Subject: Tethered underwater camera drones for the new framework

Hello,

We buy for a group of water companies and harbour authorities. The next framework tender includes a small tethered underwater camera drone, so that crews can inspect intakes, tank walls and quays without calling a diver. We expect to take 2,000 a year.

It has to work at 100 m depth (IP68, 10 bar), in fresh water and in the sea, from 0 to 30 °C. One person must be able to retrim it for either on site, with a hand tool. We want up to 2 m/s in short bursts, an hour of inspection per charge with the lamps on, at least 2,000 lumens, and a view of at least 55 degrees across the picture's diagonal under water. The pilot must be able to point the picture up and down as well as sideways.

Our vans have room for 480 x 300 x 125 mm, without the cable. It may weigh 3.5 kg in air.

Reels, surface units and chargers come under another lot. The cable is 100 m long and 4 mm thick, with one data pair and an aramid core. It carries no power, but the surface unit puts 12 V on the pair while it is switched on. The chargers give 12.6 V at 3 A.

Crews will haul the drone out by the cable (150 N), snatch it up by the tail (90 N) and press a thumb on whatever guards the propellers (100 N). If the cable is cut or the link is lost, the propellers must stop within a second and the drone must float up. Our workshops must be able to change the cable without opening any dry space.

The price ceiling is 1,200 euros per drone, without reel, surface unit and charger. Bids above it are not scored.

Regards,
Framework purchasing

The designer's answer:

**What 100 metres and a van shelf ask for**

At 100 m the water presses with 10 bar, or 1 N/mm². A drone that neither sinks nor rises weighs as much as the water it displaces, so the 3.5 kg limit also caps the displaced volume at 3.5 litres. The shelf allows width but only 125 mm of height. The handling loads are 150 N on the cable, 90 N on the tail and 100 N on a guard.

**Three dry tubes in a wet fairing**

A sealed, streamlined hull is the obvious layout. In the outline I need, it would enclose over 4 litres and have to weigh over 4 kg. So the fairing floods, and only the tubes stay dry.

One tube for everything would need the cross-section of all three, about 95 mm in diameter. With the same fairing, trim pocket and cable exit, the drone would stand about 148 mm high. Three tubes side by side fit: a middle one of 66.7 mm for camera and electronics, and two of 48.3 mm, each with a lamp in front and a battery behind. The outer tubes also carry the stern propellers 206 mm apart, which gives a good lever for steering.

**Walls, ends and glass at 10 bar**

The tubes are stock 6061 aluminium with a 1.6 mm wall. A long tube buckles at 2E/(1−ν²)·(t/D)³. For the middle tube that is 155,000 × (1.6/65.1)³ = 2.3 N/mm², or 23 bar. Where the ends are bored to seal, 1.34 mm remains and carries 66.7/(2 × 1.34) = 25 MPa. Housings milled from solid would do the same job, but would cost more. Stock tube needs only sawing, boring and clear anodising.

Each end has a turned cap on a spigot with two O-rings of 2 mm cord, squeezed to 1.6 mm. Depth pushes a middle cap home with π/4 × 64² × 1 = 3.2 kN, so it needs no screws. Outward, the relief valves open at 0.3 bar, which leaves 97 N. The fairing holds that: in each shell six gussets, 1.2 mm thick and 9 mm deep, back the stop, and half the push on an arm of about 8 mm bends them with 49 × 8/(6 × 1.2 × 9²/6) = 4 MPa. A pod's stop, with two gussets and 50 N in all, sees about 6 MPa. ASA yields at about 40.

Each tube is located at one end, by a lip or rib of the shells in a groove of its cap. The stop at the other end stands 1 mm off. That covers moulding scatter (0.46), turning (0.15) and the plastic's shrinkage in cold water (0.37). A cap that moves out 1 mm still has both rings in the bore.

The windows sit on inner shoulders, so depth seats them too. The camera's dome is 4.1 mm at its thinnest. As a flat disc of that thickness over a 37 mm hole it would see about 25 MPa, which toughened glass carries, with a bending strength of about 120 MPa.

**Pointing the picture with the whole drone**

A tilting camera would need a motor and a much larger window. Instead the camera is fixed and the drone pitches. Two stern propellers drive and steer. Two lift propellers in ducts stand 63 mm ahead of the centre of buoyancy. Their rated 8 N give 0.5 N m, against a righting moment of only 2.82 × 9.81 × 0.0025 = 0.07 N m. The drone therefore noses up or down and climbs along its length. It can't rise level, and I ask the buyer whether inspecting walls and quays calls for that.

**Motors that run wet**

A dry motor needs a rotating seal, which wears and leaks. All four motors here are flooded brushless outrunners, and no shaft crosses a pressure wall. At 900 rpm/V they give 0.0106 N m per ampere, so 3.5 A covers the rated 0.035 N m and 6.3 A the peak of 0.065. At 7,400 rpm the back EMF is 8.2 V, which leaves 2.9 V of the 11.1 V for losses. I estimate 6.5 N rated and 12 N peak from a stern propeller at rest, and 4 and 7 N from a lift propeller.

Each lift motor stands on a glass-filled nylon spider in its duct. Each stern motor sits in a nylon tube on the rear of its pod. Its long shaft also runs in a water-lubricated bush close to the blades. The nylon propellers are moulded round steel sleeves, so the nuts clamp steel and not plastic.

**Hauling 150 N through a plastic crown**

The aramid is cast into a cone in a turned anchor, and the cable leaves by the anchor's flared mouth. The pull wedges the resin with at most 150/(π(3.4² − 2.1²)) = 6.7 MPa, and with friction about 3 MPa. The anchor's nut bears on a bent aluminium plate, 44 x 41 mm, that spreads the load under the crown. I estimate 12 MPa in the shell there.

Inside the wet fairing the cable's pair runs to a plug on the middle tube's rear cap. To change the cable, the charging socket's cap, the tail plane and the lower shell come off, the lift units are unscrewed and the tubes are lifted out, all still closed, because the anchor's nut lies above the middle one.

**Neutral in two waters**

Sea water lifts 2.85 litres by about 77 g more than fresh. Under the belly are two stacks of seven plates, steel weights or plastic blanks of one shape. Each swap adds 15 g, so five swaps make the change, from five weights in fresh water to ten in the sea. Two M3 screws hold the cover.

**Power, wires and stopping**

The charger fixes three lithium cells in series. Two packs of 3,050 mAh give 2 × 3.05 × 11.1 = 67.7 Wh. Each has its own fuse and ideal diode, so neither can feed the other.

The motor drivers sit on a bent aluminium tray that leads their heat to the tube wall. The leads of motors and batteries pass through eight push-in penetrators. Their plugs pass the 12 mm holes, so a motor or pod comes off without cutting a wire. The cable's 12 V wakes the controller. Without it, the packs themselves hold the motor drivers off.

**Tooling that 2,000 a year pays for**

The two shells and the tail plane are moulded in ASA, which stands sunlight. Thermoformed skins need cheaper tools but can't carry the ducts, cradles, posts and clips, which would then be separate pieces. Moulding asks for 2.4 mm walls, drafted ribs and a seam in the plane of the tube axes. The pressure parts are round, so they are turned. The tray and backing plate are laser-cut and bent.

**Building it and opening it**

The pods, the electronics and the lift units are built on the bench. Each tube is tested with 0.5 bar of vacuum at its relief valve. The upper shell lies on its back and takes the cable anchor, then the tubes and the lift units. The lower shell closes with 14 screws. Stern propellers, tail plane and trim plates follow.

**Against the brief**

- Depth 100 m, IP68: the walls have a calculated margin of 2.3 against buckling, if the tubes are truly round. Strength and sealing are to be tested at 12 bar.
- 0 to 30 °C: met for the fit of the tubes, by the 1 mm of end play. The electronics' temperature in 30 °C water is to be tested.
- Sea water: resistance to corrosion isn't shown. Stainless screws sit in aluminium caps and the motors' ball bearings run wet, so both need a long salt-water test before release.
- Size: met, 430 x 263 x 119 mm including the cable's mouth and the trim cover, in a room of 480 x 300 x 125 mm.
- Mass: met, about 2.82 kg trimmed for fresh water and 2.9 kg for the sea, of 3.5 kg allowed.
- Trim on site: met, with one hex key. A weight put in the wrong stack tilts the drone by about 6 degrees.
- 2 m/s: to be tested. With all 100 m of cable trailing I don't expect it, as skin friction on the cable alone is roughly 10 N. Stronger motors and packs cost mass and money, so I ask the buyer whether 2 m/s on 20 m of cable will do.
- One hour: to be tested. Lamps (17 W) and electronics (about 6 W) leave some 45 W for the motors, which means part throttle.
- Light: about 2 x 1,200 lm at the LEDs, if they give 140 lm/W. Reflectors and glass take part of that, so whether 2,000 lm leave the windows is to be tested.
- View: about 60 degrees by calculation, to be tested in a tank.
- Pointing up and down: by pitching the drone. How steadily it holds an angle is to be tested.
- Cable, surface unit and charger: met for the 4 mm cable, the 12 V on its pair and the charger's 12.6 V at 3 A. The data standard and the charger's plug are still to be agreed with the other lot.
- 150 N on the cable: pulled sideways, the anchor's threaded neck bends with about 3,000 N mm/45 mm³ = 67 MPa, and 6061-T6 yields at 240. The resin's strength and creep under 6.7 MPa have yet to be checked against its data sheet; the crown is to be tested. In a short rubber boot a hard sideways pull would bend the cable tighter than 20 mm, and a worn cable can drop the drone on someone. So the anchor has a rigid mouth flared at 20 mm radius, which takes 18 mm of height. A sideways pull acts in the middle of the cable on the rim, 20 mm above the crown, with 150 × 0.02 = 3 N m, so the crown's test must include it.
- 90 N on the tail: to be tested. If one ring takes it all, each of its two screws carries 45 N.
- 100 N on a guard: to be tested. The spokes are about 7 mm high, but less over the propeller nut, and that is the weak spot. A thumb that breaks it meets the blades, so the spokes' middle stands 1 mm out of the skin and is 4.5 mm thick. That gives it (4.5/3.5)² = 1.65 times the strength of 3.5 mm, which is what would be left without the rise.
- Propellers stop: about a quarter of a second by estimate, to be tested.
- Floats up: 29 g light in cold fresh water and 31 g in the cold sea by calculation, without the pull of the cable. To be tested. Fresh water at 30 °C lifts it 0.4%, or 12 g, less than cold water, and the sea 0.5%, or 15 g, which leaves 17 and 16 g. With one weight more in each stack, 30 g in all, it would sink in both. The scatter of the parts can use up what is left, so each drone is weighed in cold water and passes only if it lifts more than 15 g there. The cable may weigh at most 12.5 g a metre, as much as the water it displaces. With solid polyurethane round its copper it would weigh about 16 g, and 100 m would pull the drone down with some 350 g. So it is ordered with a foamed jacket for 10 bar. Whether the foam keeps its volume at that depth is to be tested.
- Cable change with all dry spaces closed: met for the three tubes. The charging socket's cap has to come off, as it does for every charge. Whether the space under it counts is for the buyer to say.
- 1,200 euros: not costed, so it stays open. Stock tubes, caps without screws, moulded shells and bought motors serve it, but parts, assembly and the tools' share have to be priced before we bid.

design.py (build123d, millimetres) builds the pieces and their assembly, and ends with product, the parts list, where each made piece names the folder of its shop programs. Its other words: bodies: what moves as one, the first standing still; joins: how the copies of a body hold; joints: a tree, each at 0 in the pose drawn; order: each copy with the way it comes from, and how far; show: about six seconds of the product at work; yearly: how many are made in a year; spec: the ratings, loads, sizes and flows of such a product; drives: what moves each axis; balances: it walks, flies, swims or balances; harnesses: wires and cables with their ends, holds and runs, cut to length. Part 1 of 3:

FILE: design.py
"""Tethered underwater camera drone: three pressure tubes in a flooded fairing, with four thrusters.

x runs aft from the nose and y to starboard. Heights count from the plane of the tube axes, which is the fairing's seam.
Round pieces of the tubes are built along their own z, which is the vehicle's x.
"""
import functools
import math

from build123d import *


LENGTH, AXIS_Z = 430, 57
POD_Y = 103
LIFT_X, LIFT_Y = 117.5, 56.5
SIDES = (-1, 1)  # port, starboard

# Fairing: rows of (x, half height) for the middle hull, a pod and a web
HULL_R = 44
HULL = [(15, 0), (17, 16), (21.5, 29.5), (25, 35.5), (28.5, 39), (35, 40.6), (52, 42), (82, 43.3), (115, HULL_R), (180, HULL_R), (250, HULL_R), (290, 42.4),
        (320, 38), (348, 30.5), (378, 20), (400, 10.6), (410, 5.8), (414, 3.2), (415.3, 0)]
POD_R = 28.5
POD = [(17, 0), (18, 7), (21, 14), (24.3, 18.5), (29.5, 23), (36, 26), (46, 27.7), (62, 28.2), (100, POD_R), (200, POD_R), (292, POD_R), (325, 27.3), (345, 24.8),
       (358, 21.9), (370, 18.5), (385, 13.5), (398, 8.6), (402.5, 5), (404, 0)]
WEB = [(36.5, 0), (38, 5.5), (44, 12), (60, 19.5), (85, 24.3), (120, 26), (195, 26), (260, 23), (311, 17.3), (342, 11.5), (354, 6.5), (357.5, 0)]
WEB_Y, WEB_HOLLOW = 82, (4, 9)  # the web ends inside the pod; its leading and trailing edges are hollow in plan
TAIL_FLAT, TAIL_FLAT_X, TAIL_FLAT_RUN = 18, 383, 18  # the middle hull flattens into a blade
HULL_BLEND, POD_BLEND = 17, 19
STRAKES = [(0, 0), (7, 3), (12.5, 6), (16.5, 9), (19.5, 12), (22, 15), (24.5, 18), (28, 20), (33, 21), (41, 17), (54, 6), (68, -7), (78, -16), (85, -19), (90.5, -16),
           (94.5, -10), (97.6, -2), (100, 9), (102, 23), (103.3, 39), (104.1, 56), (104.5, 73), (104.8, 90)]  # lofting planes: y at the seam, lean
PANELS = (0, 12, 24, 64, 76, 88)  # the strakes between which the skin is lofted
WALL, DRAFT, RIB, ROOF = 2.4, 0.6, 1.2, 48
ROOT_R, SHUT_OFF = WALL / 2, 4  # the radius where two walls meet; the draft of faces on which a mould's halves shut
SHELL_SCREWS = [(43, 41), (44, 73), (200, 74), (311, 43), (370, POD_Y - 9.5), (370, POD_Y + 9.5), (396, 15)]
WELL_D, WELL_OUT, WELL_FLOOR, WELL_HOLE = 5.4, 8.4, 2.2, 2.9
BOSS_D, PILOT = 5.6, 2.2
DOWELS, DOWEL_D, SOCKET_D = [(31, 120)], 2.3, 5
DUCT_D, DUCT_OUT, DUCT_Z = 40.4, 43, -18
GUARD_Z, GUARD_H, GUARD_W, GUARD_CROWN = 18.5, 8.5, 2.9, 10  # the spokes' crown stands out of the skin, which leaves 4.5 over the nut's room
NUT_ROOM = (9, 22.5)  # diameter and height of the arch under the spokes
POST_X, POST_D, POST_PILOT, SPIDER_Z = 28, 4.6, 1.9, -15
LEAD_ANGLE = 40  # the lift motor's leads leave the duct aft and outboard
VENTS = [(((81.5, 21.5), (86, 31)), ((99.5, 21.5), (104, 31))),  # first and last slot of each group
         (((358, 17), (362.5, 27)), ((375, 17), (377.5, 22.5))),
         (((341, 117.5), (344.5, 125)), ((357, 117.5), (359, 121.5)))]
VENT_COUNT, VENT_W = 6, 1.3
HULL_CRADLES, POD_CRADLES, WEB_RIBS = (58, 108, 160, 235, 295), (62, 160, 235, 300), (160, 235)
LIP_TABS = range(110, 290, 35)
GUSSET, GUSSET_CLEAR = 9, 1.7  # behind each rib that holds a cap in, and back from its seat
# Each tube is located at one end only, by a rib in a cap's groove. The stop at its other end stands off by more than moulding (0.46), turning (0.15) and cold water (0.37) take.
# Turned faces lie in their seats with 0.4 of play; the raw pipe (+0.4, -0.8) clears its cradles, and foam keeps all three from rattling
END_PLAY, SEAT_PLAY, PIPE_PLAY, STOP_LEAD_IN = 1, 0.4, 0.8, (0.5, 1.6)
HULL_PAD, POD_PAD = (50, 10, 6), (15, 10, 3)  # length, width and free thickness; squeezed by a third, they press with about 6 and 2 N
HULL_PAD_X, POD_PADS = 190, (105, 280)  # the hull's pad stands on the roof of the trim pocket and lifts the tube into the upper cradles, as the water does
STEADY_X, STEADY_D = 390.5, 9.3  # the ribs that centre a stern tube in its ring
MOTOR_LEAD, POD_LEAD, PAIR_D = 3.2, 5.7, 1.9  # the bundles' diameters
WEB_CLIPS, STERN_CLIP, ROOF_CLIP = [(190, 60), (265, 60)], (332, 56), (255, 0)
TAIL_HOLE_D, POD_END = 14.6, 398.6
STRUT_X, STRUT_Z, STRUT_T, STRUT_W, STRUT_BOSS = 366, 16.6, 1.8, 11, 5
TETHER_X, TETHER_D, ANCHOR_D, ANCHOR_HEAD = 184, 4, 11.5, 18.2
ANCHOR_THREAD, ANCHOR_DEPTH, BELL, BELL_WALL = 9, 7.7, 20, 2  # M9 x 0.75; its depth under the skin, and the radius and wall of its mouth
ANCHOR_BOSS, ANCHOR_PAD = 13, 40.7  # diameter and face of the boss under the crown
BLEED = 0.5  # air leaves the crown by a round flute in that face and by the play round the anchor
BACKING, BACKING_HALF, BACKING_WING, BACKING_ANGLE, BACKING_BEND = (44, 1.9), 7.8, 14, 24, 2  # the backing plate's length and thickness, and its section
BACKING_HOLE, BACKING_RAIL = ANCHOR_THREAD + 0.1, 17  # its wings bear on two rails, this far from the middle
TETHER_LINE = [(194, 0, 76), (220, 0, 96), (260, 0, 122), (295, 0, 158), (312, 0, 215), (305, 0, 280)]  # the first of its 100 m

# Tail plane and trim weight
RING_X, RING_OUT, RING_IN, RING_SCREW_X = 403, (25.6, 25.1), (23.6, 23.25), 406.6
WING = [(400.8, 24.9), (398, 25.5), (RING_X, 80), (LENGTH, 80), (LENGTH, 30.5), (420, 20.5), (417, 12)]
WING_T, WING_BLENDS = (2.6, 1.9), (5, 16, 24)  # the last three corners of the outline are blended
TRIM_X, TRIM_SCREWS = 181, (140, 222)
TRIM = [(39, 128, 37), (44, 126.6, 36.5), (49, 124, 35), (54.5, 116, 28), (AXIS_Z, 104, 19)]  # depth, length, width
TRIM_WALL, TRIM_GAP = 1.6, 0.4  # the gap at the cover's rim takes up the scatter of the stacks
TRIM_INSIDE = [(39, 124.8, 33.8), (44, 123.4, 33.3), (48.7, 121, 31.8), (53.4, 114, 25.8), (AXIS_Z - TRIM_WALL, 103, 18)]
POCKET, POCKET_Z = (116, 28), 39.6  # in the belly, under the cover
PLATE, PLATE_T, PLATE_CORNER, PLATE_HOLE = [(0.25, 13.2), (20, 12.4), (40, 9.4), (55, 3.6)], 1.9, 1.5, 3.4  # half of the outline
# Two stacks of seven plates, one on each screw. A weight in a blank's place makes the vehicle 15 g heavier in water: five trim it in fresh water and ten in the sea.
# One that is moved to the other stack tilts it by 6 degrees
LAYERS, WEIGHTS = 7, 5  # three weights fore and two aft
BLANKS, TRIM_SEAT = 2 * LAYERS - WEIGHTS, POCKET_Z + LAYERS * PLATE_T

# Pressure tubes: 2-5/8 inch drawn tube and DN 40 pipe
TUBE_D, TUBE_BORE, TUBE_X = 2.625 * IN, 64, (32, 298)
SIDE_D, SIDE_BORE, SIDE_X = 48.3, 46, (50, 314)  # the sled slides in the pipe's raw bore, which is ordered and gauged to 44.9 at least
TUBE_WALL, SEAT_LENGTH, SPIGOT, SPIGOT_PLAY, CHAMFER = 1.6, 16, 12, 0.1, 0.5
GROOVES, GROOVE_W, GROOVE_DEPTH = (2.3, 6.8), 2.65, 1.6  # ISO 3601 glands for 2 mm cord, from the spigot's end
CAP_D, CAP_X, CAP_SPIGOT, CAP_FRONT_D, CAP_BORE = 70, 7, 15, 58, 57
CAP_CROWN, CAP_ARC, CAP_NECK = 25, 42, 66  # behind the crown is a groove, which a lip of the shells enters
NOSE_D, PORT_THREAD, PORT_NECK, FINE, RELIEF = 50, 52, 50.8, 0.75, 1.3  # M52 x 0.75 thread
PORT_D, PORT_X, PORT_FLOOR, PORT_CLEAR, DOME_X = 44, (10.2, 17.7), 13.5, 37, 4
PORT_LIP = PORT_X[0] - 0.15  # the ring seats on the cap and its lip stands clear of the glass, which its O-ring and the water hold on the shoulder
DOME_T, DOME_INNER_R, DOME_APERTURE = 7, 165, 26  # thickness on the axis; radius and diameter of the polished inner face
PORT_LEAD_IN, GLASS_LEAD_IN = (0.6, 1.3), (0.45, 0.9)  # 25 degree bevels, wider than the O-rings' squeeze of 0.4 and 0.3
LAMP_X, LAMP_D, LAMP_SHOULDER, LAMP_CONE, BEZEL_THREAD = 21, 27.6, 34, 45, 25
GLASS_D, GLASS_X, GLASS_FLOOR = 20, (24.1, 29.1), 26
REFLECTOR_D, LED_X, LAMP_WIRE_Z, LAMP_WIRE_D = 18, 33.5, 6, 5.5  # depth and wire hole
NOTCH_D, NOTCH_R, NOTCH_X = 1.6, 10.4, 23.2  # for the pin spanner
REAR_FLANGE_D, REAR_X, REAR_RECESS_D, REAR_FLOOR = 69, 301, 57, 292
GLAND_R, GLAND_ANGLES = 22, {"lift": 120, "stern": 38, "pod": 79}  # the penetrators in the rear cap, to either side from the top
GLAND_D, GLAND_L, GLAND_COLLAR, GLAND_SEAT = 12, 9, 14, (9 / 16 * IN, 1.5)  # reamed H8; XT30 and Micro-Fit plugs pass it
GLAND_LEAD_IN, GLAND_GROOVE = (0.35, 0.6), (2.7, 2, 9.6)  # the groove: depth below the cap's face, width, root
CUP_D, CUP_L, CUP_BORE, CUP_DEPTH, THROAT = 11.6, 9, 9.5, 10, 7
LOCK_R, LOCK_OFFSET = 15.2, 9.4  # the washer heads of the lock screws lap the collars by 0.8
ENTRY_THREAD, ENTRY_SEAT, ENTRY_HEAD, ENTRY_SHANK = 8, (11.8, 1.15), 7.5, 9.5  # M8 x 1 fittings
SOCKET_Z, SENSOR_Z, VALVE_AT = 22.5, 4, (9.5, -22)
CHARGE_Z = -11.5
MOTOR_CAP_D, MOTOR_CAP_X, MOTOR_CAP_BORE, MOTOR_CAP_FLANGE, MOTOR_CAP_FLAT, POD_ENTRY_X = 43, 332, 24, 316, 18, 323.5
POD_GROOVE, STERN_PILOT = (319.5, 1.85, 39.5), (26.4, 1.5)  # x, width and root of the groove for the shells' rib; diameter and height of the stern tube's pilot
SPIGOT_BORE, MOTOR_CAP_STEP = 39, 312  # the pods' caps are hollow
TAP_DEPTH, TAP_DRILL, TAP_DRILL_DEPTH = 5.8, 2.05, 6.8  # blind M2.5 holes
STALK_AF, STALK_D, STALK_X, STALK_BORE, STALK_SEAL, STALK_THREAD = 0.5 * IN, 12, (346, 364, 383), 4.5, 11, 10
SOCKET_SIZE = (6, 10)
SOCKET_POLES, SOCKET_PITCH = (1.2, 1.6), 2.6  # plus and minus differ, so the charger's plug enters one way only
PLUG_CAP_D, PLUG_CAP_END, PLUG_CAP_ROUND = 15, 421, 1.5
PLUG_CAP_SEAM, PLUG_CAP_DIMPLE = (402.2, 0.6, 14.2), (3, 1)  # x, width, root; diameter, depth

# Thrusters
MOTOR_D, MOTOR_L, MOTOR_BASE, MOTOR_SCREW_R, STATOR_L = 24, 22, 4.5, 9.5, 18
SHAFT_D, SHAFT_END_D, SHAFT_FLAT, BEARING_D, BEARING_W = 4, 3, 1.1, 9, 4  # 684 bearings
# Each bearing has one pressed and one sliding ring, so no press bears on its balls: the bell's is tight on the shaft, the base's in the stator
SHAFT_SEAT_D, JOURNAL_D = SHAFT_D + 0.004, SHAFT_D - 0.01  # k5 under the bell's bearing, g6 beyond it
STATOR_SEATS = (BEARING_D - 0.01, BEARING_D + 0.01)  # N6 at the base, H7 under the bell
STERN_MOTOR_X, STERN_END, STERN_TUBE_D, STERN_CUP_D, STERN_SCREW_R, FLANGE_T = 357, 410, 8.6, 26, 18, 3
STERN_BORE, BUSH = 4.6, (SHAFT_D + 0.1, 5.5, 6)  # a water-lubricated bush in the tube's mouth carries the shaft 9 from the blades: bore as reamed in place, diameter, length
COLLAR = (5.6, 3)  # pressed on a stern shaft, it takes the thrust and needs no groove
STERN_HUB_X, HUB_D, HUB_L, STUD = 411, 9.6, 9.5, 5
CORE_D, CORE_HEX, CORE_PROUD = 4.4, (4.8, 6), 0.25  # the steel sleeve in each hub: its ends, which stand proud, and the flats and length of its middle
LIFT_FOOT = 0.8  # a lift hub ends so far above the bell, which clears the 0.5 that its gate may leave
STERN_PROP_D, LIFT_PROP_D, BLADES = 44.6, 38, 3
# a blade's sections: place and half width as shares of the radius, and thickness along the shaft; the first two flare into the hub
BLADE = [(0.16, 0.105, 3.8), (0.25, 0.14, 2.8), (0.36, 0.205, 2.2), (0.52, 0.32, 1.75), (0.7, 0.375, 1.5), (0.85, 0.32, 1.3), (0.95, 0.19, 1.1), (0.997, 0.06, 0.85)]
BLADE_PITCH, BLADE_EDGE = 33, 0.6
SPIDER_D, SPIDER_T, SPIDER_ARM, SPIDER_CAP = 26, 3, 7.6, (14, 6)
SPIDER_STAY, SPIDER_EYE = (DUCT_D - 0.8, 1.8), (7.2, 4.8, 2.2)  # the thin cross arm; the rim round each screw's head

# Electronics
PCB = 1.6
TRAY_T, TRAY_Z, TRAY_X, TRAY_HALF, TRAY_BEND = 1.52, -22, 52, 21.5, 1.6
TRAY_LIP, TRAY_LIP_ANGLE, TRAY_LIP_X = 8.5, 50, (62, 276)
FORE_TAB, AFT_TAB = (10.5, -13.2, 9.6), (8.7, -2, 8)  # y and z of the hole, width; a driver reaches the aft screws over the fore tabs
STANDOFF, STANDOFF_D, SPACER, HOLE_Y = 6, 4.2, 12, 13.5
BOARD_Z = TRAY_Z + STANDOFF
BOARD_W = 46
DRIVE_X, DRIVE_L, DRIVE_HOLES = 212, 120, (-54.5, 0, 54.5)
CONTROL_X, CONTROL_L, CONTROL_HOLES = 97, 70, (-24, 24)
VIDEO_Z, MODEM_Z = BOARD_Z + PCB + SPACER, BOARD_Z + 2 * (PCB + SPACER)
STACK_PLUG_Y, PLUG_H = 15.5, 4.3
LINK_PINS = ("VSYS", "VSYS", "GND", "GND", "+3V3", "SDA", "SCL", "STOP", "WAKE", "DIM", "NTC1", "NTC2")
VIDEO_PINS = ("+5V", "+5V", "GND", "GND", "TX", "RX")
SENSOR_PINS = ("+3V3", "SCL", "SDA", "GND")
GAP_PADS, GAP_PAD = (-23, 33), (14, 36, 5)
WALL_PAD = (150, 5, 1.5)
CAMERA_X, CAMERA_D, CAMERA_SCREW_R, LENS_X = 38, 48, 20, 16
CARRIER_D, CARRIER_T = 62.8, 2
SLED_T, SLED_Z, SLED_W, SLED_D, SLED_TOP, SLED_PLAY = 1.6, -17.9, 26.4, 44.6, 14, 0.3
SLED_MIDDLE, SLED_SLOT, SLED_RAIL = 215, (22, -8), (11.2, 5)  # the middle bulkhead; width and floor of the wires' way; y and height of the rails
PEG_R, PEG_D, PEG_L = -SLED_Z - SLED_T / 2, 4.5, 4  # the hole in the motor cap that clocks the sled
PACK, PACK_X = (106, 34, 26), 125  # well forward, so that the vehicle floats level
PACK_SOCKETS = [("XT30", 9, (8, 10.2, 5.2)), ("JST PH 2", 18, (6, 5.9, 4.5))]  # power and thermistor: kind, height, size
PACK_TAPE = (PACK[0], 25, 1)
PACK_TOP = SLED_Z + SLED_T + PACK_TAPE[2] + PACK[2]

BASE = (Align.CENTER, Align.CENTER, Align.MIN)
TOP = (Align.CENTER, Align.CENTER, Align.MAX)


def polar(radius, angle):
    return radius * math.cos(math.radians(angle)), radius * math.sin(math.radians(angle))


def both(points):
    return [(x, side * y) for x, y in points for side in SIDES]


def on_cap(radius, angles):
    """y and z on the rear cap, so many degrees to port and to starboard from the top."""
    return [polar(radius, 90 - side * angle) for angle in angles for side in SIDES]


GLANDS = on_cap(GLAND_R, GLAND_ANGLES.values())
LOCKS = on_cap(LOCK_R, [(GLAND_ANGLES["pod"] + GLAND_ANGLES[kind]) / 2 for kind in ("lift", "stern")])
ENTRIES = [(0, SOCKET_Z), (0, SENSOR_Z), (0, CHARGE_Z), VALVE_AT]
CARRIER_HOLES, TRAY_HOLES = ([(side * y, z) for side in SIDES] for y, z, _ in (FORE_TAB, AFT_TAB))
STANDOFFS = both([*((CONTROL_X + x, HOLE_Y) for x in CONTROL_HOLES), *((DRIVE_X + x, HOLE_Y) for x in DRIVE_HOLES)])
CAMERA_SCREWS = [polar(CAMERA_SCREW_R, angle) for angle in (30, 150, 270)]


# ---------------------------------------------------------------- features that many pieces use

def turned(*profile):
    """A profile of (radius, z), revolved."""
    with BuildPart() as body:
        with BuildSketch(Plane.XZ):
            Polygon(*profile, align=None)
        revolve(axis=Axis.Z)
    return body.part


def pin(x, y, d, z0, z1, draft=DRAFT, turn=-110):
    """A drafted round that is d across at z0 and grows toward z1."""
    return Pos(x, y) * Rot(Z=turn) * turned((0, z0), (d / 2, z0), (d / 2 + abs(z1 - z0) * math.tan(math.radians(draft)), z1), (0, z1))


def rib(x, y, length, width, z0, z1=ROOF, angle=0, draft=DRAFT):
    """A drafted block that has its size at z0 and grows toward z1."""
    with BuildPart() as body:
        with BuildSketch(Plane((x, y, z0))):
            Rectangle(length, width, rotation=angle)
        extrude(amount=z1 - z0, taper=-draft)
    return body.part


def along(y=0, z=0, x=0, turn=0):
    """The place of a round piece whose axis runs aft."""
    return Pos(x, y, z) * Plane.YZ.location * Rot(Z=turn)


def rod(d, x0, x1, y=0, z=0):
    return along(y, z) * pin(0, 0, d, x0, x1, 0)


def spigot(bore, end, way):
    """Profile of a sealing spigot with its lead-in and two grooves, from its free end toward the shoulder."""
    r, root = (bore - SPIGOT_PLAY) / 2, bore / 2 - GROOVE_DEPTH
    points = [(r - 0.4, 0), (r, 1), *(p for at in GROOVES for p in ((r, at), (root, at), (root, at + GROOVE_W), (r, at + GROOVE_W)))]
    return [(radius, end + way * at) for radius, at in points]


def tapped(x, y, z, way):
    """A blind M2.5 hole."""
    r = TAP_DRILL / 2
    return Pos(x, y, z) * turned(*((a, way * b) for a, b in ((0, 0), (1.25, 0), (1.25, TAP_DEPTH), (r, TAP_DEPTH), (r, TAP_DRILL_DEPTH), (0, TAP_DRILL_DEPTH + 0.6 * r))))


def gland_hole(depth):
    """For a penetrator: the collar's seat, a 30 degree lead-in and the sealing bore."""
    r, (seat, sunk), (wide, deep) = GLAND_D / 2, GLAND_SEAT, GLAND_LEAD_IN
    return turned((0, 0), (seat / 2, 0), (seat / 2, -sunk), (r + wide, -sunk), (r, -sunk - deep), (r, -depth), (0, -depth))


# ---------------------------------------------------------------- fairing

def faired(rows, steps):
    """Points on a fair curve through the rows, which never overshoots them."""
    spans = [math.dist(a, b) for a, b in zip(rows, rows[1:])]
    rates = [[(v - u) / h for u, v in zip(a, b)] for a, b, h in zip(rows, rows[1:], spans)]
    slopes = [[3 * (g + h) / ((g + 2 * h) / p + (2 * g + h) / q) if p * q > 0 else 0 for p, q in zip(a, b)] for a, b, g, h in zip(rates, rates[1:], spans, spans[1:])]
    slopes, points = [rates[0], *slopes, rates[-1]], []
    for k, h in enumerate(spans):
        for t in (i / steps for i in range(steps)):
            points.append(tuple((1 + 2 * t) * (1 - t) ** 2 * a + t * (1 - t) ** 2 * h * p + t * t * (3 - 2 * t) * b + t * t * (t - 1) * h * q
                                for a, b, p, q in zip(rows[k], rows[k + 1], slopes[k], slopes[k + 1])))
    return [*points, rows[-1]]


def template(rows, steps=14):
    """For a body of rows (x, radius): a gauge of how far a point lies outside it."""
    line = faired([(rows[1][0], -rows[1][1]), *rows, (rows[-2][0], -rows[-2][1])], steps)[steps - 1:1 - steps]
    sides = [((r0 - r1) / h, (x1 - x0) / h, (x1 * r0 - x0 * r1) / h) for (x0, r0), (x1, r1) in zip(line, line[1:]) for h in [math.hypot(x1 - x0, r1 - r0)]]
    near = functools.cache(lambda x: [side for side, p in zip(sides, line) if abs(p[0] - min(max(x, rows[0][0]), rows[-1][0])) < 20])
    return lambda x, r: max([a * x + b * r - c for a, b, c in near(round(x))])


hull_gauge, pod_gauge, web_gauge = template(HULL), template(POD), template(WEB)


def outside(x, y, z):
    """How far a point to starboard lies outside hull, web and pod, blended into one."""
    blend = lambda a, b, width: min(a, b) - max(1 - abs(a - b) / width, 0) ** 3 * width / 6
    flat = 0.1 + TAIL_FLAT / (1 + math.exp((TAIL_FLAT_X - x) / TAIL_FLAT_RUN))
    ends = WEB_HOLLOW[0] * math.exp((WEB[0][0] - x) / 40) - WEB_HOLLOW[1] * math.exp(-(max(WEB[-1][0] - x, 0) / 50) ** 2)
    web = web_gauge(x + ends * (1 - math.exp(-((y - LIFT_Y) / 30) ** 2)), math.hypot(max(y - WEB_Y, 0), z))
    hull = hull_gauge(x, math.hypot(y - flat * math.tanh(y / flat), z))
    return blend(blend(hull, web, HULL_BLEND), pod_gauge(x, math.hypot(y - POD_Y, z)), POD_BLEND)


def reach(start, way, far=55, depth=0):
    """Where a line from inside comes within depth of the skin, and the outward normal there."""
    near, start, way = 0, tuple(start), tuple(Vector(way).normalized())
    for _ in range(18):
        half = (near + far) / 2
        near, far = (near, half) if outside(*(s + half * w for s, w in zip(start, way))) > -depth else (half, far)
    x, y, z = (s + near * w for s, w in zip(start, way))
    slope = [outside(x + a, y + b, z + c) - outside(x - a, y - b, z - c) for a, b, c in ((0.8, 0, 0), (0, 0.8, 0), (0, 0, 0.8))]
    return Vector(x, y, z), Vector(*slope).normalized()


def ceiling(x, y):
    """Height of the shell's inner face over a point of the seam."""
    return reach((x, abs(y), 0), (0, 0, 1), depth=WALL)[0].Z


@functools.cache
def strakes(count=44):
    """The starboard lines of the fairing from bow to stern: points, each with its normal."""
    lines = []
    for y, lean in faired(STRAKES, 2):
        up, line = Vector(0, *polar(1, 90 - lean)), []
        (bow, ahead), (stern, astern) = reach((60, y, 0), (-1, 0, 0), 45, 10), reach((335, y, 0), (1, 0, 0), 90, 4.5)
        ahead = (ahead + Vector(-1, 0, 0)).normalized()
        for k in range(count + 1):
            x = bow.X + (stern.X - bow.X) * (k / count - 0.95 * math.sin(math.tau * k / count) / math.tau)
            fore, aft = math.pi / 2 * math.tanh(k / 5), math.pi / 2 * math.tanh((count - k) / 3.5)
            line.append(reach((x, y, 0), ahead * math.cos(fore) + up * (math.sin(fore) * math.sin(aft)) + astern * math.cos(aft)))
        lines.append(line)
    return lines


@functools.cache
def fairing(inset=0):
    """The body above the seam, lofted through its strakes; with an inset, the room inside it."""
    half = [[p - n * inset for p, n in line] for line in strakes()]
    lines = [[Vector(p.X, -p.Y, p.Z) for p in line] for line in half[:0:-1]] + half
    curve = lambda points: Edge.make_spline(points, parameters=[k / (len(points) - 1) for k in range(len(points))])
    panels = [lines[first:last + 1] for first, last in zip(PANELS, PANELS[1:])]
    skin = Shell([Face.make_gordon_surface([curve(line) for line in panel], [curve([line[k] for line in panel]) for k in (0, -1)]) for panel in panels])
    seam = [edge for edge in skin.edges() if abs((edge @ 0.5).Z) < 0.01]
    return Solid(Shell([*skin.faces(), Face(Wire(seam))]))


def under_strut(x):
    # the strut's underside rises aft, as draft for the slide that forms it
    return STRUT_Z + (x - STRUT_X) * math.tan(math.radians(1))


@functools.cache
def strut():
    """Carries a stern ring: a tapering plate, an upright web, a stop and a screw boss."""
    stop_x = RING_X - 0.1
    with BuildPart() as body:
        with BuildSketch(Plane.XY.offset(STRUT_Z - 1)):
            Polygon((STRUT_X, -STRUT_W / 2), (RING_SCREW_X, -2.3), (RING_SCREW_X, 2.3), (STRUT_X, STRUT_W / 2), align=None)
        extrude(amount=STRUT_T + 1.5, taper=2)
        add(rib((STRUT_X + RING_SCREW_X) / 2 + 1, 0, RING_SCREW_X - STRUT_X - 2, STRUT_T, RING_IN[0] + 1, STRUT_Z - 1, draft=1))
        split(bisect_by=Plane((STRUT_X + 6, 0, STRUT_Z + STRUT_T + 0.3), z_dir=(-0.15, 0, 1)), keep=Keep.BOTTOM)
        add(pin(RING_SCREW_X, 0, STRUT_BOSS, RING_IN[0] + 1, STRUT_Z - 1, 1))
        add(along() * turned((RING_IN[0] - 0.05, stop_x - 1), (30, stop_x - 1), (30, LENGTH), (RING_IN[1] - 0.05, LENGTH)), mode=Mode.SUBTRACT)
        add(rib(stop_x - 0.9, 0, 1.4, 9, RING_IN[0] + 1, STRUT_Z - 1, draft=1))
        split(bisect_by=Plane((STRUT_X, 0, STRUT_Z), z_dir=(-math.sin(math.radians(1)), 0, math.cos(math.radians(1)))))
        with BuildSketch(Plane.YZ.offset(STRUT_X + 6)):
            with Locations((0, 9)):
                Rectangle(STRUT_T + 0.8, under_strut(STRUT_X + 6) - 8.5, align=(Align.CENTER, Align.MIN))
        with BuildSketch(Plane.YZ.offset(RING_X + 1)):
            with Locations((0, 9.4)):
                Rectangle(STRUT_T, under_strut(RING_X) - 9, align=(Align.CENTER, Align.MIN))
        loft()
    return body.part


def vents():
    slots = []
    for first, last in VENTS:
        for k in range(VENT_COUNT):
            a, b = (Vector(p) + (Vector(q) - Vector(p)) * (k / (VENT_COUNT - 1)) for p, q in zip(first, last))
            middle, slant = (a + b) / 2, math.degrees(math.atan2(b.Y - a.Y, b.X - a.X))
            floor, top = max(ceiling(b.X, b.Y) - 2, 7), ceiling(a.X, a.Y) + 6
            slots += [rib(middle.X, side * middle.Y, (b - a).length, VENT_W, floor, top, side * slant) for side in SIDES]
    return slots


def cradle(x, y, width, seat, z0, notch):
    """A cross rib with a round seat; the notch lets air and wires along the crown."""
    with BuildPart() as body:
        add(rib(x, y, RIB, width, z0))
        add(rod(seat, x - 5, x + 5, y), mode=Mode.SUBTRACT)
        if notch:
            add(rib(x, y, 10, 8, ROOF + 1, 0), mode=Mode.SUBTRACT)
    return body.part


def stop(x, way, y, width, seat, z0, notch, gussets=(6,)):
    """A gusseted rib that holds a cap in, its seat bevelled as a lead-in. When the relief valves open, the middle tube's caps push with 97 N and the pods' with 50 N."""
    r, land, (wide, deep) = seat / 2, RIB / 4, STOP_LEAD_IN
    with BuildPart() as web:
        add(cradle(x, y, width, seat - 1, z0, notch))
        add(along(y, x=x) * turned((0, -land - wide), (r + deep, -land - wide), (r, -land), (r, land), (r + deep, land + wide), (0, land + wide)), mode=Mode.SUBTRACT)
    with BuildPart() as body:
        add([rib(x + way * GUSSET / 2, y + side * offset, GUSSET, RIB, z0) for offset in gussets for side in SIDES])
        add(rod(seat + 2 * GUSSET_CLEAR, x - 2 * GUSSET, x + 2 * GUSSET, y), mode=Mode.SUBTRACT)
        add(web.part)
    return body.part


def nose_opening():
    """Leaves the lip that locks the camera cap by its groove."""
    r, neck, back = CAP_D / 2 + 0.2, CAP_NECK / 2 + 0.2, CAP_CROWN + GROOVE_W
    return along() * turned((0, 5), (r, 5), (r, CAP_CROWN + 0.15), (neck, CAP_CROWN + 0.35), (neck, back - 0.35), (r, back - 0.15), (r, TUBE_X[0] + 2), (0, TUBE_X[0] + 2))


def shell_features(notch):
    """What both shells have, drawn crown up: what stands outside, the walls and the ribs inside, openings at the seam, holes from outside and holes from inside."""
    outer = [Pos(0, side * POD_Y) * strut() for side in SIDES]
    stand_off = END_PLAY + 2 * RIB / 3
    inner = [*(cradle(x, 0, 68, TUBE_D + SEAT_PLAY, 12, notch) for x in HULL_CRADLES), stop(REAR_X + stand_off, 1, 0, 58, TUBE_BORE - 1.5, 18, notch, (6, 14, 22)),
             rib(CAP_CROWN, 0, 7, CAP_D + 12, 0)]
    openings = [nose_opening(), rib(WING[0][0] + 9.7, 0, 20, 60, WING_T[0] / 2 + 0.15, -1)]
    holes = vents()
    for side in SIDES:
        y = side * POD_Y
        inner += [*(cradle(x, y, 47, SIDE_D + PIPE_PLAY, 11, notch) for x in POD_CRADLES), cradle(STEADY_X, y, 22, STEADY_D, 2, False)]
        inner += [stop(LAMP_SHOULDER - stand_off, -1, y, 24, LAMP_D + SEAT_PLAY, 10, notch), stop(POD_GROOVE[0], 1, y, 31, POD_GROOVE[2] + SEAT_PLAY, 15, notch)]
        inner += [rib(x, side * 57, RIB, 42, ceiling(x, LIFT_Y) - 4) for x in WEB_RIBS]
        inner.append(rib(MOTOR_CAP_X - 1.2, side * (POD_Y - MOTOR_CAP_FLAT - 3.2), RIB, 6, 7))  # bears on the motor cap's flat against the motor's torque
        openings += [rod(LAMP_D + 0.4, 10, LAMP_X + 6, y),
                     along(y) * turned((0, STEADY_X + 2), (TAIL_HOLE_D / 2, STEADY_X + 2), (TAIL_HOLE_D / 2, POD_END), (8.8, POD_END), (8.8, RING_X + 4), (0, RING_X + 4))]
        holes.append(pin(RING_SCREW_X, y, 1.7, under_strut(RING_SCREW_X) + 0.65, 26))
    return dict(outer=outer, walls=[], inner=inner, openings=openings, holes=holes, pilots=[])


def duct(side):
    """A lift duct with its two ribbed posts, and notches for the spider and the leads."""
    with BuildPart() as body:
        add(pin(0, 0, DUCT_OUT, DUCT_Z, ROOF, 0.55, 0))
        for way in SIDES:
            add(pin(way * POST_X, 0, POST_D, SPIDER_Z, ROOF, 0.5, 90 + 90 * way))
            add(rib(way * (POST_X - 4), 0, 8, RIB, SPIDER_Z + 1))
            add(rib(way * POST_X, 0, RIB, 10, 2, draft=0.7))
            add(rib(way * (POST_X + 3), 0, 6, RIB, 2, draft=0.7))
        add(rib(0, 0, DUCT_OUT + 4, SPIDER_ARM + 0.4, SPIDER_Z + 0.2, DUCT_Z - 1), mode=Mode.SUBTRACT)
        add(rib(*polar(DUCT_D / 2, side * LEAD_ANGLE), 8, 7, SPIDER_Z + 7, DUCT_Z - 1, side * LEAD_ANGLE, 2), mode=Mode.SUBTRACT)
    return Pos(LIFT_X, side * LIFT_Y) * body.part


def guard_mouths(side):
    """The three openings between the spokes over a duct."""
    with BuildPart() as body:
        add(pin(0, 0, DUCT_D - 0.7, GUARD_Z, ROOF, 1.5))
        for angle in (60, 180, 300):
            add(rib(*polar(12, angle), 24, GUARD_W, GUARD_Z + GUARD_H, GUARD_Z - 1, angle, 3), mode=Mode.SUBTRACT)
    return Pos(LIFT_X, side * LIFT_Y) * body.part


def nut_room(side):
    with BuildPart() as body:
        add(pin(LIFT_X, side * LIFT_Y, *NUT_ROOM, GUARD_Z - 1, 5))
        add(guard_mouths(side), mode=Mode.SUBTRACT)
    return body.part


def fork():
    # hangs over the charging stalk, and so clocks the middle tube
    x = STALK_X[0] + 5
    with BuildPart() as body:
        add(rib(x, 0, 1.4, STALK_D + 8, CHARGE_Z - 1))
        add(rod(STALK_D + 0.3, x - 5, x + 5, 0, CHARGE_Z), mode=Mode.SUBTRACT)
        add(rib(x, 0, 8, STALK_D + 0.3, CHARGE_Z + 0.5, CHARGE_Z - 2, draft=10), mode=Mode.SUBTRACT)
    return body.part


def anchor_seat():
    """A boss round the anchor's hole, and a rail over each wing of the backing plate."""
    with BuildPart() as body:
        add(rib(TETHER_X, BACKING_RAIL, BACKING[0] - 1, RIB + 0.2, TUBE_D / 2))
        split(bisect_by=Plane((0, BACKING_HALF, ANCHOR_PAD), z_dir=(0, *polar(1, 90 - BACKING_ANGLE))))
        mirror(about=Plane.XZ)
        add(pin(TETHER_X, 0, ANCHOR_BOSS, ANCHOR_PAD, ROOF, 5))
        add(rod(8 * BLEED, TETHER_X, TETHER_X + ANCHOR_BOSS, 0, ANCHOR_PAD - 3 * BLEED), mode=Mode.SUBTRACT)
    return body.solids()


def clip_root(x, y):
    return ceiling(x, y) - 0.8


def clip(x, y, d, depth, angle=0):
    """Two prongs under the roof, between which a lead is pressed."""
    root = clip_root(x, y)
    with BuildPart() as body:
        add(rib(x, y, RIB + 0.2, d + 4.4, root - depth, angle=angle))
        add(rib(x, y, 6, d - 0.2, root, root - depth - 1, angle), mode=Mode.SUBTRACT)
        add(rib(x, y, 6, d - 0.6, root - depth + 1.5, root - depth - 1, angle, 25), mode=Mode.SUBTRACT)
    return body.part


@functools.cache
def upper_features():
    f = shell_features(notch=True)
    lip_y = POD_Y + POD_R - WALL - 0.85
    f["outer"] += [pin(LIFT_X, side * LIFT_Y, GUARD_CROWN, GUARD_Z + GUARD_H + 0.5, GUARD_Z + 1, 45) for side in SIDES]  # the mouths cut it to the spokes' shape
    f["walls"] += [*(duct(side) for side in SIDES), fork()]
    f["inner"] += [*anchor_seat(), *(pin(x, y, BOSS_D, 0, ROOF) for x, y in both(SHELL_SCREWS)), *(pin(x, y, SOCKET_D, 0, ROOF) for x, y in both(DOWELS)),
                   *(clip(x, y, MOTOR_LEAD, 7) for x, y in both(WEB_CLIPS)), *(clip(x, y, MOTOR_LEAD, 9.5, 90) for x, y in both([STERN_CLIP])), clip(*ROOF_CLIP, PAIR_D, 5),
                   *(rib(x, side * lip_y, 8, 1.1, -2.5, 0.5) for x in LIP_TABS for side in SIDES),
                   *(rib(x, side * (lip_y + 0.6), 8.4, 2.6, 0, 14) for x in LIP_TABS for side in SIDES)]
    f["holes"] += [*(guard_mouths(side) for side in SIDES), pin(TETHER_X, 0, ANCHOR_THREAD + BLEED, ANCHOR_PAD - 1, ROOF)]
    f["pilots"] += [*(pin(LIFT_X, side * LIFT_Y, DUCT_D - 0.8, GUARD_Z, DUCT_Z - 1, 0.55) for side in SIDES),
                    *(nut_room(side) for side in SIDES), *(pin(x, y, PILOT, -1, min(max(ceiling(x, y) - 0.5, 8.4), 22.5), -0.5) for x, y in both(SHELL_SCREWS)),
                    *(pin(x, y, DOWEL_D + 0.3, -1, ceiling(x, y) - 1, -0.5) for x, y in both(DOWELS)),
                    *(pin(x, y, POST_PILOT, SPIDER_Z - 1, SPIDER_Z + 16, -0.5) for x, y in both((LIFT_X + way * POST_X, LIFT_Y) for way in SIDES))]
    return f


def collar(side):
    """The lower end of a lift duct, notched over the spider's arms."""
    with BuildPart() as body:
        add(pin(0, 0, DUCT_OUT, 0.3 - DUCT_Z, ROOF))
        add(rib(0, 0, DUCT_OUT + 4, SPIDER_ARM + 0.4, 3 - DUCT_Z, -1 - DUCT_Z, draft=SHUT_OFF), mode=Mode.SUBTRACT)
    return Pos(LIFT_X, side * LIFT_Y) * body.part


def pocket(wall=0, draft=1.4):
    floor = POCKET_Z - wall
    with BuildPart() as body:
        for z in (floor, ROOF):
            more = wall + (z - floor) * math.tan(math.radians(draft))
            with BuildSketch(Plane((TRIM_X, 0, z))):
                Ellipse(POCKET[0] / 2 + more, POCKET[1] / 2 + more)
        loft()
    return body.part


def pocket_holes():
    """The room for the trim plates, the holes for two inserts, and a slot at each end that vents the pocket and drains the bilge."""
    with BuildPart() as body:
        add(pocket())
        add([pin(x, 0, 4, POCKET_Z - 6.5, ROOF, 0) for x in TRIM_SCREWS])
        add([rib(TRIM_X + way * (POCKET[0] + 1) / 2, 0, 5.6, 3, POCKET_Z - 4) for way in SIDES])
    return body.part


@functools.cache
def lower_features():
    f = shell_features(notch=False)
    crossing = Plane((396, 0, -CHARGE_Z), z_dir=(1, 0, math.tan(math.radians(SHUT_OFF))))  # where the skin passes the charging cap's axis
    open_way, covered_way = rod(PLUG_CAP_D + 0.6, STALK_X[1] - 2, LENGTH, 0, -CHARGE_Z).split(crossing, Keep.BOTH)
    f["inner"] += [*(collar(side) for side in SIDES), *(pin(x, y, WELL_OUT, 0, ROOF) for x, y in both(SHELL_SCREWS)),
                   pocket(WALL - 0.4, SHUT_OFF), *(pin(x, 0, 8, POCKET_Z - 5.5, ROOF) for x in TRIM_SCREWS),
                   *(Pos(x, y) * turned((0, -3), (DOWEL_D / 2 - 0.4, -3), (DOWEL_D / 2, -2.2), (DOWEL_D / 2, 0.1), (1.8, 0.1), (2.3, ROOF), (0, ROOF)) for x, y in both(DOWELS))]
    f["holes"] += [*(pin(LIFT_X, side * LIFT_Y, DUCT_D - 0.4, 0.3 - DUCT_Z, ROOF, 1) for side in SIDES), *(pin(x, y, WELL_D, WELL_FLOOR, ROOF) for x, y in both(SHELL_SCREWS)),
                   pocket_holes(), open_way]
    f["pilots"] += [*(pin(x, y, WELL_HOLE, WELL_FLOOR, -1) for x, y in both(SHELL_SCREWS)), covered_way]
    return f


def below_seam(features):
    """The parts of the inner features that reach across the seam into the other shell."""
    across = Solid.make_box(LENGTH, 300, 30, Plane((0, -150, -30)))
    return [solid for feature in features["walls"] + features["inner"] if feature.bounding_box(optimal=False).min.Z < -1 for solid in (feature & across).solids()]


def room_between(walls):
    """The room inside a shell, less the walls that stand in it; these run into the roof with a radius"""
    with BuildPart() as room:
        add(fairing(WALL))
        if walls:
            add(walls, mode=Mode.SUBTRACT)
            roof = room.faces().filter_by(GeomType.BSPLINE).sort_by(SortBy.AREA)[1 - len(PANELS):]
            fillet([edge for edge in roof.edges() & (room.faces() - roof).edges() if (edge @ 0.5).Z > WALL], ROOT_R)
    return room.part


def shell(features):
    with BuildPart() as room:
        add(room_between(features["walls"]))
        add(features["inner"], mode=Mode.SUBTRACT)
    with BuildPart() as body:
        add(fairing())
        add(features["outer"])
        add(features["openings"], mode=Mode.SUBTRACT)
        add(room.part, mode=Mode.SUBTRACT)
        add(below_seam(features))
        add([*features["holes"], *features["pilots"]], mode=Mode.SUBTRACT)
    return body.part


def make_upper_shell():
    return shell(upper_features())


def make_lower_shell():
    return shell(lower_features())


def ring_radius(x):
    return RING_OUT[0] + (RING_OUT[1] - RING_OUT[0]) * (x - RING_X) / (LENGTH - RING_X)


def ring_screw_places():
    return [Pos(RING_SCREW_X, side * POD_Y) * Rot(X=turn) * Pos(Z=ring_radius(RING_SCREW_X)) for side in SIDES for turn in (0, 180)]


def countersink(height=1):
    return turned((0, -2.4), (1.2, -2.4), (1.2, -0.9), (2.1, 0), (2.1, height), (0, height))


def ring_bore():
    return along() * turned((0, RING_X - 1), (RING_IN[0] + 0.5, RING_X - 1), (RING_IN[0] + 0.4, RING_X), (RING_IN[0], RING_X + 0.7), (RING_IN[1], LENGTH), (0, LENGTH))


def wing():
    with BuildPart() as body:
        with BuildSketch() as plan:
            Polygon(*WING[::-1], *((x, -y) for x, y in WING), align=None)
            for corner, radius in zip(WING[-3:], WING_BLENDS):
                fillet([plan.vertices().sort_by_distance(point)[0] for point in both([corner])], radius)
        extrude(amount=2, both=True)
        with BuildSketch(Plane.XZ):
            section = [(WING[1][0] - 1, WING_T[1] / 2), (RING_X, WING_T[0] / 2), (LENGTH, WING_T[1] / 2)]
            Polygon(*section[::-1], *((x, -z) for x, z in section), align=None)
        extrude(amount=POD_Y, both=True, mode=Mode.INTERSECT)
    return body.part


def make_tail_plane():
    aft, leading_edge = wing().split(Plane.YZ.offset(RING_X), Keep.BOTH)
    with BuildPart() as body:
        add(aft)
        with Locations(*(along(side * POD_Y) for side in SIDES)):
            add(turned((0, RING_X), (RING_OUT[0], RING_X), (RING_OUT[1], LENGTH), (0, LENGTH)))
        middle = (RING_X + LENGTH) / 2
        roots = [(middle, side * (POD_Y - ring_radius(middle)), way * WING_T[0] / 2) for side in SIDES for way in SIDES]
        fillet([body.edges().sort_by_distance(root)[0] for root in roots], ROOT_R)
        add(leading_edge)
        with GridLocations(0, 2 * POD_Y, 1, 2):
            add(ring_bore(), mode=Mode.SUBTRACT)
        with Locations(*ring_screw_places()):
            add(countersink(), mode=Mode.SUBTRACT)
    return body.part


def blister(rows):
    with BuildPart() as body:
        for z, length, width in rows:
            with BuildSketch(Plane((TRIM_X, 0, z))):
                Ellipse(length / 2, width / 2)
        loft()
    return body.part


def trim_body():
    with BuildPart() as body:
        add(blister(TRIM))
        add([pin(x, 0, 6.2, TRIM_SEAT + TRIM_WALL, AXIS_Z + 1, 1) for x in TRIM_SCREWS], mode=Mode.SUBTRACT)
    return body.part


def trim_hollow():
    """The cover's hidden side: two bosses and a rib press the stacks into the belly's pocket."""
    with BuildPart() as body:
        add(blister(TRIM_INSIDE))
        add([*(pin(x, 0, 9.4, TRIM_SEAT, AXIS_Z, 1.5) for x in TRIM_SCREWS), rib(TRIM_X, 0, TRIM_SCREWS[1] - TRIM_SCREWS[0], 1, TRIM_SEAT, AXIS_Z)], mode=Mode.SUBTRACT)
        add(rod(2 * (HULL_R + TRIM_GAP), TRIM_X - 100, TRIM_X + 100))
        add([pin(x, 0, PLATE_HOLE, TRIM_SEAT + TRIM_WALL, TRIM_SEAT - 1) for x in TRIM_SCREWS])
    return body.part


def make_trim_cover():
    with BuildPart() as body:
        add(trim_body())
        add(trim_hollow(), mode=Mode.SUBTRACT)
    return body.part


PLATE_OUTLINE, PLATE_HOLE_X = [*((x, -y) for x, y in PLATE), *PLATE[::-1]], TRIM_SCREWS[1] - TRIM_X


def make_trim_plate():
    with BuildPart() as body:
        with BuildSketch() as plan:
            Polygon(*PLATE_OUTLINE, align=None)
            fillet(plan.vertices(), PLATE_CORNER)
            with Locations((PLATE_HOLE_X, 0)):
                Circle(PLATE_HOLE / 2, mode=Mode.SUBTRACT)
        extrude(amount=PLATE_T)
    return body.part


ANCHOR_CONE = [(3.4, -ANCHOR_DEPTH), (TETHER_D / 2 + 0.1, ANCHOR_HEAD - BELL)]
ANCHOR_FOOT = [(ANCHOR_THREAD / 2 - CHAMFER, -ANCHOR_DEPTH), (ANCHOR_THREAD / 2, CHAMFER - ANCHOR_DEPTH), (ANCHOR_THREAD / 2, 0), (ANCHOR_D / 2, 0)]
JACKET_END, RESIN_TOP = -4, 6  # the resin rises so many degrees into the mouth


def in_mouth(angle, wall=0):
    """A point on the anchor's bell mouth, from 0 at its neck to 90 at its rim; with a wall, on its back."""
    (neck, z), (u, v) = ANCHOR_CONE[1], polar(BELL - wall, angle)
    return neck + BELL - u, z + v


def make_tether_anchor():
    # A resin socket: the aramid is tied in a knot larger than the neck and cast in with the jacket's end, so no water enters the cable.
    # A pull wedges the resin tighter: 150 N press it on the cone with 3 MPa
    with BuildPart() as body:
        with BuildSketch(Plane.XZ):
            with BuildLine():
                Polyline(*ANCHOR_CONE[::-1], *ANCHOR_FOOT, in_mouth(25, BELL_WALL))
                ThreePointArc(in_mouth(25, BELL_WALL), in_mouth(60, BELL_WALL), in_mouth(90, BELL_WALL))
                TangentArc(in_mouth(90, BELL_WALL), in_mouth(90), tangent=(1, 0))
                ThreePointArc(in_mouth(90), in_mouth(45), in_mouth(0))
            make_face()
        revolve(axis=Axis.Z)
    return body.part


def make_anchor_potting():
    top = in_mouth(RESIN_TOP)
    with BuildPart() as body:
        with BuildSketch(Plane.XZ):
            with BuildLine():
                Polyline(top, (TETHER_D / 2, top[1]), (TETHER_D / 2, JACKET_END), (PAIR_D / 2, JACKET_END), (PAIR_D / 2, -ANCHOR_DEPTH), *ANCHOR_CONE)
                ThreePointArc(in_mouth(0), in_mouth(RESIN_TOP / 2), top)
            make_face()
        revolve(axis=Axis.Z)
    return body.part


def make_backing_plate():
    # spreads the tether's pull from the anchor's nut over the crown
    length, t = BACKING
    corner, wing = Vector(BACKING_HALF, 0), Vector(*polar(BACKING_WING, -BACKING_ANGLE))
    inner = corner - Vector(t * math.tan(math.radians(BACKING_ANGLE / 2)), t)
    half = [corner, corner + wing, corner + wing + Vector(*polar(t, -BACKING_ANGLE - 90)), inner]
    with BuildPart() as body:
        with BuildSketch(Plane.YZ) as section:
            Polygon(*((-p.X, p.Y) for p in half), *((p.X, p.Y) for p in half[::-1]), align=None)
            for at, radius in ((corner, BACKING_BEND + t), (inner, BACKING_BEND)):
                fillet([section.vertices().sort_by_distance((side * at.X, at.Y, 0))[0] for side in SIDES], radius)
        extrude(amount=length / 2, both=True)
        Hole(BACKING_HOLE / 2)
    return body.part

# ---------------------------------------------------------------- pressure tubes

def tube(d, bore, ends):
    with BuildPart() as body:
        with BuildSketch(Plane.XY.offset(ends[0])):
            Circle(d / 2)
            Circle(d / 2 - TUBE_WALL, mode=Mode.SUBTRACT)
        extrude(amount=ends[1] - ends[0])
        for end, way in zip(ends, (1, -1)):
            add(turned((0, end), *((r, end + way * z) for r, z in tube_seat(bore)), (0, end + way * (SEAT_LENGTH + 1))), mode=Mode.SUBTRACT)
    return body.part


def tube_seat(bore):
    """The sealing bore with its 20 degree lead-in."""
    return [(bore / 2 + 0.5, 0), (bore / 2, 1.4), (bore / 2, SEAT_LENGTH), (bore / 2 - 0.6, SEAT_LENGTH + 1)]


def make_middle_tube():
    return tube(TUBE_D, TUBE_BORE, TUBE_X)


def make_side_tube():
    return tube(SIDE_D, SIDE_BORE, SIDE_X)


def make_tube_pad(d, size):
    """A piece of foam tape as it sticks on a tube. Its cells are open, so depth doesn't crush it."""
    length, width, thickness = size
    with BuildPart() as body:
        with BuildSketch(Plane.XZ.rotated((-math.degrees(width / d), 0, 0))):
            with Locations((0, (d + thickness) / 2)):
                Rectangle(length, thickness)
        revolve(axis=Axis.X, revolution_arc=2 * math.degrees(width / d))
    return body.part


def window_seat(front, thread, floor, glass, gland_end, seat, cord):
    """From the front: thread, relief, the gland of the O-ring round the glass, and a pocket that takes the glass's bevel beyond the ring."""
    gland, pocket = glass / 2 + 0.8 * cord, glass / 2 + 0.1
    return [(thread / 2, front), (thread / 2, floor - RELIEF), (thread / 2 + 0.1, floor - RELIEF), (thread / 2 + 0.1, floor), (gland + 0.25, floor), (gland, floor + 0.4),
            (gland, gland_end), (pocket, gland_end), (pocket, seat)]


PORT_GLAND, GLASS_GLAND = PORT_FLOOR + 2.7, GLASS_FLOOR + 2.1  # where the glands end
PORT_SEAT = window_seat(CAP_X, PORT_THREAD, PORT_FLOOR, PORT_D, PORT_GLAND, PORT_X[1], 2)
GLASS_SEAT = window_seat(LAMP_X, BEZEL_THREAD, GLASS_FLOOR, GLASS_D, GLASS_GLAND, GLASS_X[1], 1.5)
CAP_END = TUBE_X[0] + CAP_SPIGOT
CAP_INSIDE = [(PORT_CLEAR / 2, PORT_X[1] + 2), (CAP_BORE / 2 - 3, PORT_X[1] + 2), (CAP_BORE / 2, PORT_X[1] + 5), (CAP_BORE / 2, CAP_END)]


def make_camera_cap():
    with BuildPart() as body:
        with BuildSketch(Plane.XZ):
            with BuildLine():
                Polyline((CAP_FRONT_D / 2, CAP_X), *PORT_SEAT, (PORT_CLEAR / 2, PORT_X[1]), *CAP_INSIDE,
                         *spigot(TUBE_BORE, CAP_END, -1), ((TUBE_BORE - SPIGOT_PLAY) / 2, TUBE_X[0]), (CAP_D / 2, TUBE_X[0]),
                         (CAP_D / 2, CAP_CROWN + GROOVE_W), (CAP_NECK / 2, CAP_CROWN + GROOVE_W), (CAP_NECK / 2, CAP_CROWN), (CAP_D / 2, CAP_CROWN))
                RadiusArc((CAP_D / 2, CAP_CROWN), (CAP_FRONT_D / 2, CAP_X), CAP_ARC)
            make_face()
        revolve(axis=Axis.Z)
    return body.part


PORT_MOUTH = [(21.5, 0), (20, 1.5), (20, 4), (19, 5), (19, PORT_LIP)]
PORT_SKIRT = [(23.4, PORT_FLOOR - 0.1), (23.4, 12), (PORT_THREAD / 2 - 0.5, 12), (PORT_THREAD / 2, 11.5)]


def make_port_ring():
    with BuildPart() as body:
        with BuildSketch(Plane.XZ):
            Polygon(*PORT_MOUTH, (PORT_D / 2 + 0.1, PORT_LIP), (PORT_D / 2 + 0.1, PORT_SKIRT[0][1]), *PORT_SKIRT, (PORT_THREAD / 2, CAP_X + RELIEF), (PORT_NECK / 2, CAP_X + RELIEF),
                    (PORT_NECK / 2, CAP_X), (CAP_FRONT_D / 2, CAP_X), (NOSE_D / 2, 0), align=None)
        revolve(axis=Axis.Z)
    return body.part


def make_camera_window():
    """In water the dome and its shallow inner face together have almost no power and a flat field: at f/2.8 no part of the frame blurs over more than a pixel.
    The lens is focused and locked behind such a window in a tank; the video computer scales the colours to each other, as behind a flat port."""
    (front, back), (wide, deep), inner = PORT_X, PORT_LEAD_IN, DOME_X + DOME_T
    edge = (DOME_APERTURE / 2, inner + DOME_INNER_R - math.sqrt(DOME_INNER_R ** 2 - DOME_APERTURE ** 2 / 4))
    with BuildPart() as body:
        with BuildSketch(Plane.XZ):
            with BuildLine():
                Polyline((PORT_CLEAR / 2, front), (PORT_D / 2, front), (PORT_D / 2, back - deep), (PORT_D / 2 - wide, back), (PORT_CLEAR / 2 - CHAMFER, back), edge)
                TangentArc((0, DOME_X), (PORT_CLEAR / 2, front), tangent=(1, 0))
                TangentArc((0, inner), edge, tangent=(1, 0))
                Line((0, DOME_X), (0, inner))
            make_face()
        revolve(axis=Axis.Z)
    return body.part


LAMP_END = SIDE_X[0] + SPIGOT
LAMP_INSIDE = [(13, LED_X + PCB + 3), (SPIGOT_BORE / 2, LAMP_CONE + 2), (SPIGOT_BORE / 2, LAMP_END)]
LAMP_OUTSIDE = [(SIDE_D / 2, LAMP_CONE), (17, LAMP_SHOULDER), (LAMP_D / 2, LAMP_SHOULDER), (LAMP_D / 2, LAMP_X + 0.3), (LAMP_D / 2 - 0.3, LAMP_X)]


def make_lamp_cap():
    bore = REFLECTOR_D / 2 + 0.05
    with BuildPart() as body:
        with BuildSketch(Plane.XZ):
            Polygon(*GLASS_SEAT, (bore, GLASS_X[1]), (bore, LED_X + PCB), (0, LED_X + PCB), (0, LAMP_INSIDE[0][1]),
                    *LAMP_INSIDE, *spigot(SIDE_BORE, LAMP_END, -1), ((SIDE_BORE - SPIGOT_PLAY) / 2, SIDE_X[0]), (SIDE_D / 2, SIDE_X[0]), *LAMP_OUTSIDE, align=None)
        revolve(axis=Axis.Z)
        with Locations((0, LAMP_WIRE_Z, LAMP_END)):
            Hole(LAMP_WIRE_D / 2)
    return body.part


BEZEL_MOUTH = [(11.3, LAMP_X), (9.2, GLASS_X[0] - 0.8), (9.2, GLASS_X[0])]
BEZEL_SKIRT = [(11.1, GLASS_FLOOR - 0.1), (11.1, GLASS_FLOOR - 1.3), (BEZEL_THREAD / 2 - 0.4, GLASS_FLOOR - 1.3), (BEZEL_THREAD / 2, GLASS_FLOOR - 1.7)]


def make_bezel():
    with BuildPart() as body:
        with BuildSketch(Plane.XZ):
            Polygon(*BEZEL_MOUTH, (GLASS_D / 2 + 0.1, GLASS_X[0]), (GLASS_D / 2 + 0.1, BEZEL_SKIRT[0][1]), *BEZEL_SKIRT, (BEZEL_THREAD / 2, LAMP_X), align=None)
        revolve(axis=Axis.Z)
        with BuildSketch(Plane.XY.offset(LAMP_X)):
            with PolarLocations(NOTCH_R, 4, 45):
                Circle(NOTCH_D / 2)
        extrude(amount=NOTCH_X - LAMP_X, mode=Mode.SUBTRACT)
    return body.part


REFLECTOR_CONE = [(8.6, GLASS_X[1] + 0.1), (2.9, LED_X - 1.4), (2.9, LED_X - 1)]
REFLECTOR_FOOT, LED_WINDOW = 8.1, 5.6


def make_reflector():
    with BuildPart() as body:
        with BuildSketch(Plane.XZ):
            Polygon(*REFLECTOR_CONE, (REFLECTOR_FOOT, REFLECTOR_CONE[-1][1]), (REFLECTOR_FOOT, LED_X), (REFLECTOR_D / 2, LED_X), (REFLECTOR_D / 2, REFLECTOR_CONE[0][1]), align=None)
        revolve(axis=Axis.Z)
        with BuildSketch(Plane.XY.offset(LED_X)):
            Rectangle(LED_WINDOW, LED_WINDOW)
        extrude(amount=GLASS_X[1] - LED_X, mode=Mode.SUBTRACT)
    return body.part


def make_lamp_board():
    with BuildPart() as body:
        Cylinder(REFLECTOR_D / 2 - 0.2, PCB, align=BASE)
    return body.part


def make_lamp_window():
    r, thickness, (wide, deep) = GLASS_D / 2, GLASS_X[1] - GLASS_X[0], GLASS_LEAD_IN
    return turned((0, 0), (r - 0.2, 0), (r, 0.2), (r, thickness - deep), (r - wide, thickness), (0, thickness))


def make_rear_cap():
    end = TUBE_X[1] - SPIGOT
    with BuildPart() as body:
        with BuildSketch(Plane.XZ):
            Polygon((0, REAR_FLOOR), (REAR_RECESS_D / 2, REAR_FLOOR), (REAR_RECESS_D / 2, end), *spigot(TUBE_BORE, end, 1), ((TUBE_BORE - SPIGOT_PLAY) / 2, TUBE_X[1]),
                    (REAR_FLANGE_D / 2, TUBE_X[1]), (REAR_FLANGE_D / 2, REAR_X - CHAMFER), (REAR_FLANGE_D / 2 - CHAMFER, REAR_X), (0, REAR_X), align=None)
        revolve(axis=Axis.Z)
        with Locations(*((y, z, REAR_X) for y, z in ENTRIES)):
            CounterBoreHole(ENTRY_THREAD / 2, ENTRY_SEAT[0] / 2, ENTRY_SEAT[1])
        with Locations(*((y, z, REAR_X) for y, z in GLANDS)):
            add(gland_hole(REAR_X - REAR_FLOOR), mode=Mode.SUBTRACT)
        add([*(tapped(y, z, REAR_FLOOR, 1) for y, z in TRAY_HOLES), *(tapped(y, z, REAR_X, -1) for y, z in LOCKS)], mode=Mode.SUBTRACT)
    return body.part


MOTOR_CAP_FLOOR, SIDE_HOLE_DEPTH = MOTOR_CAP_X - 2, 9
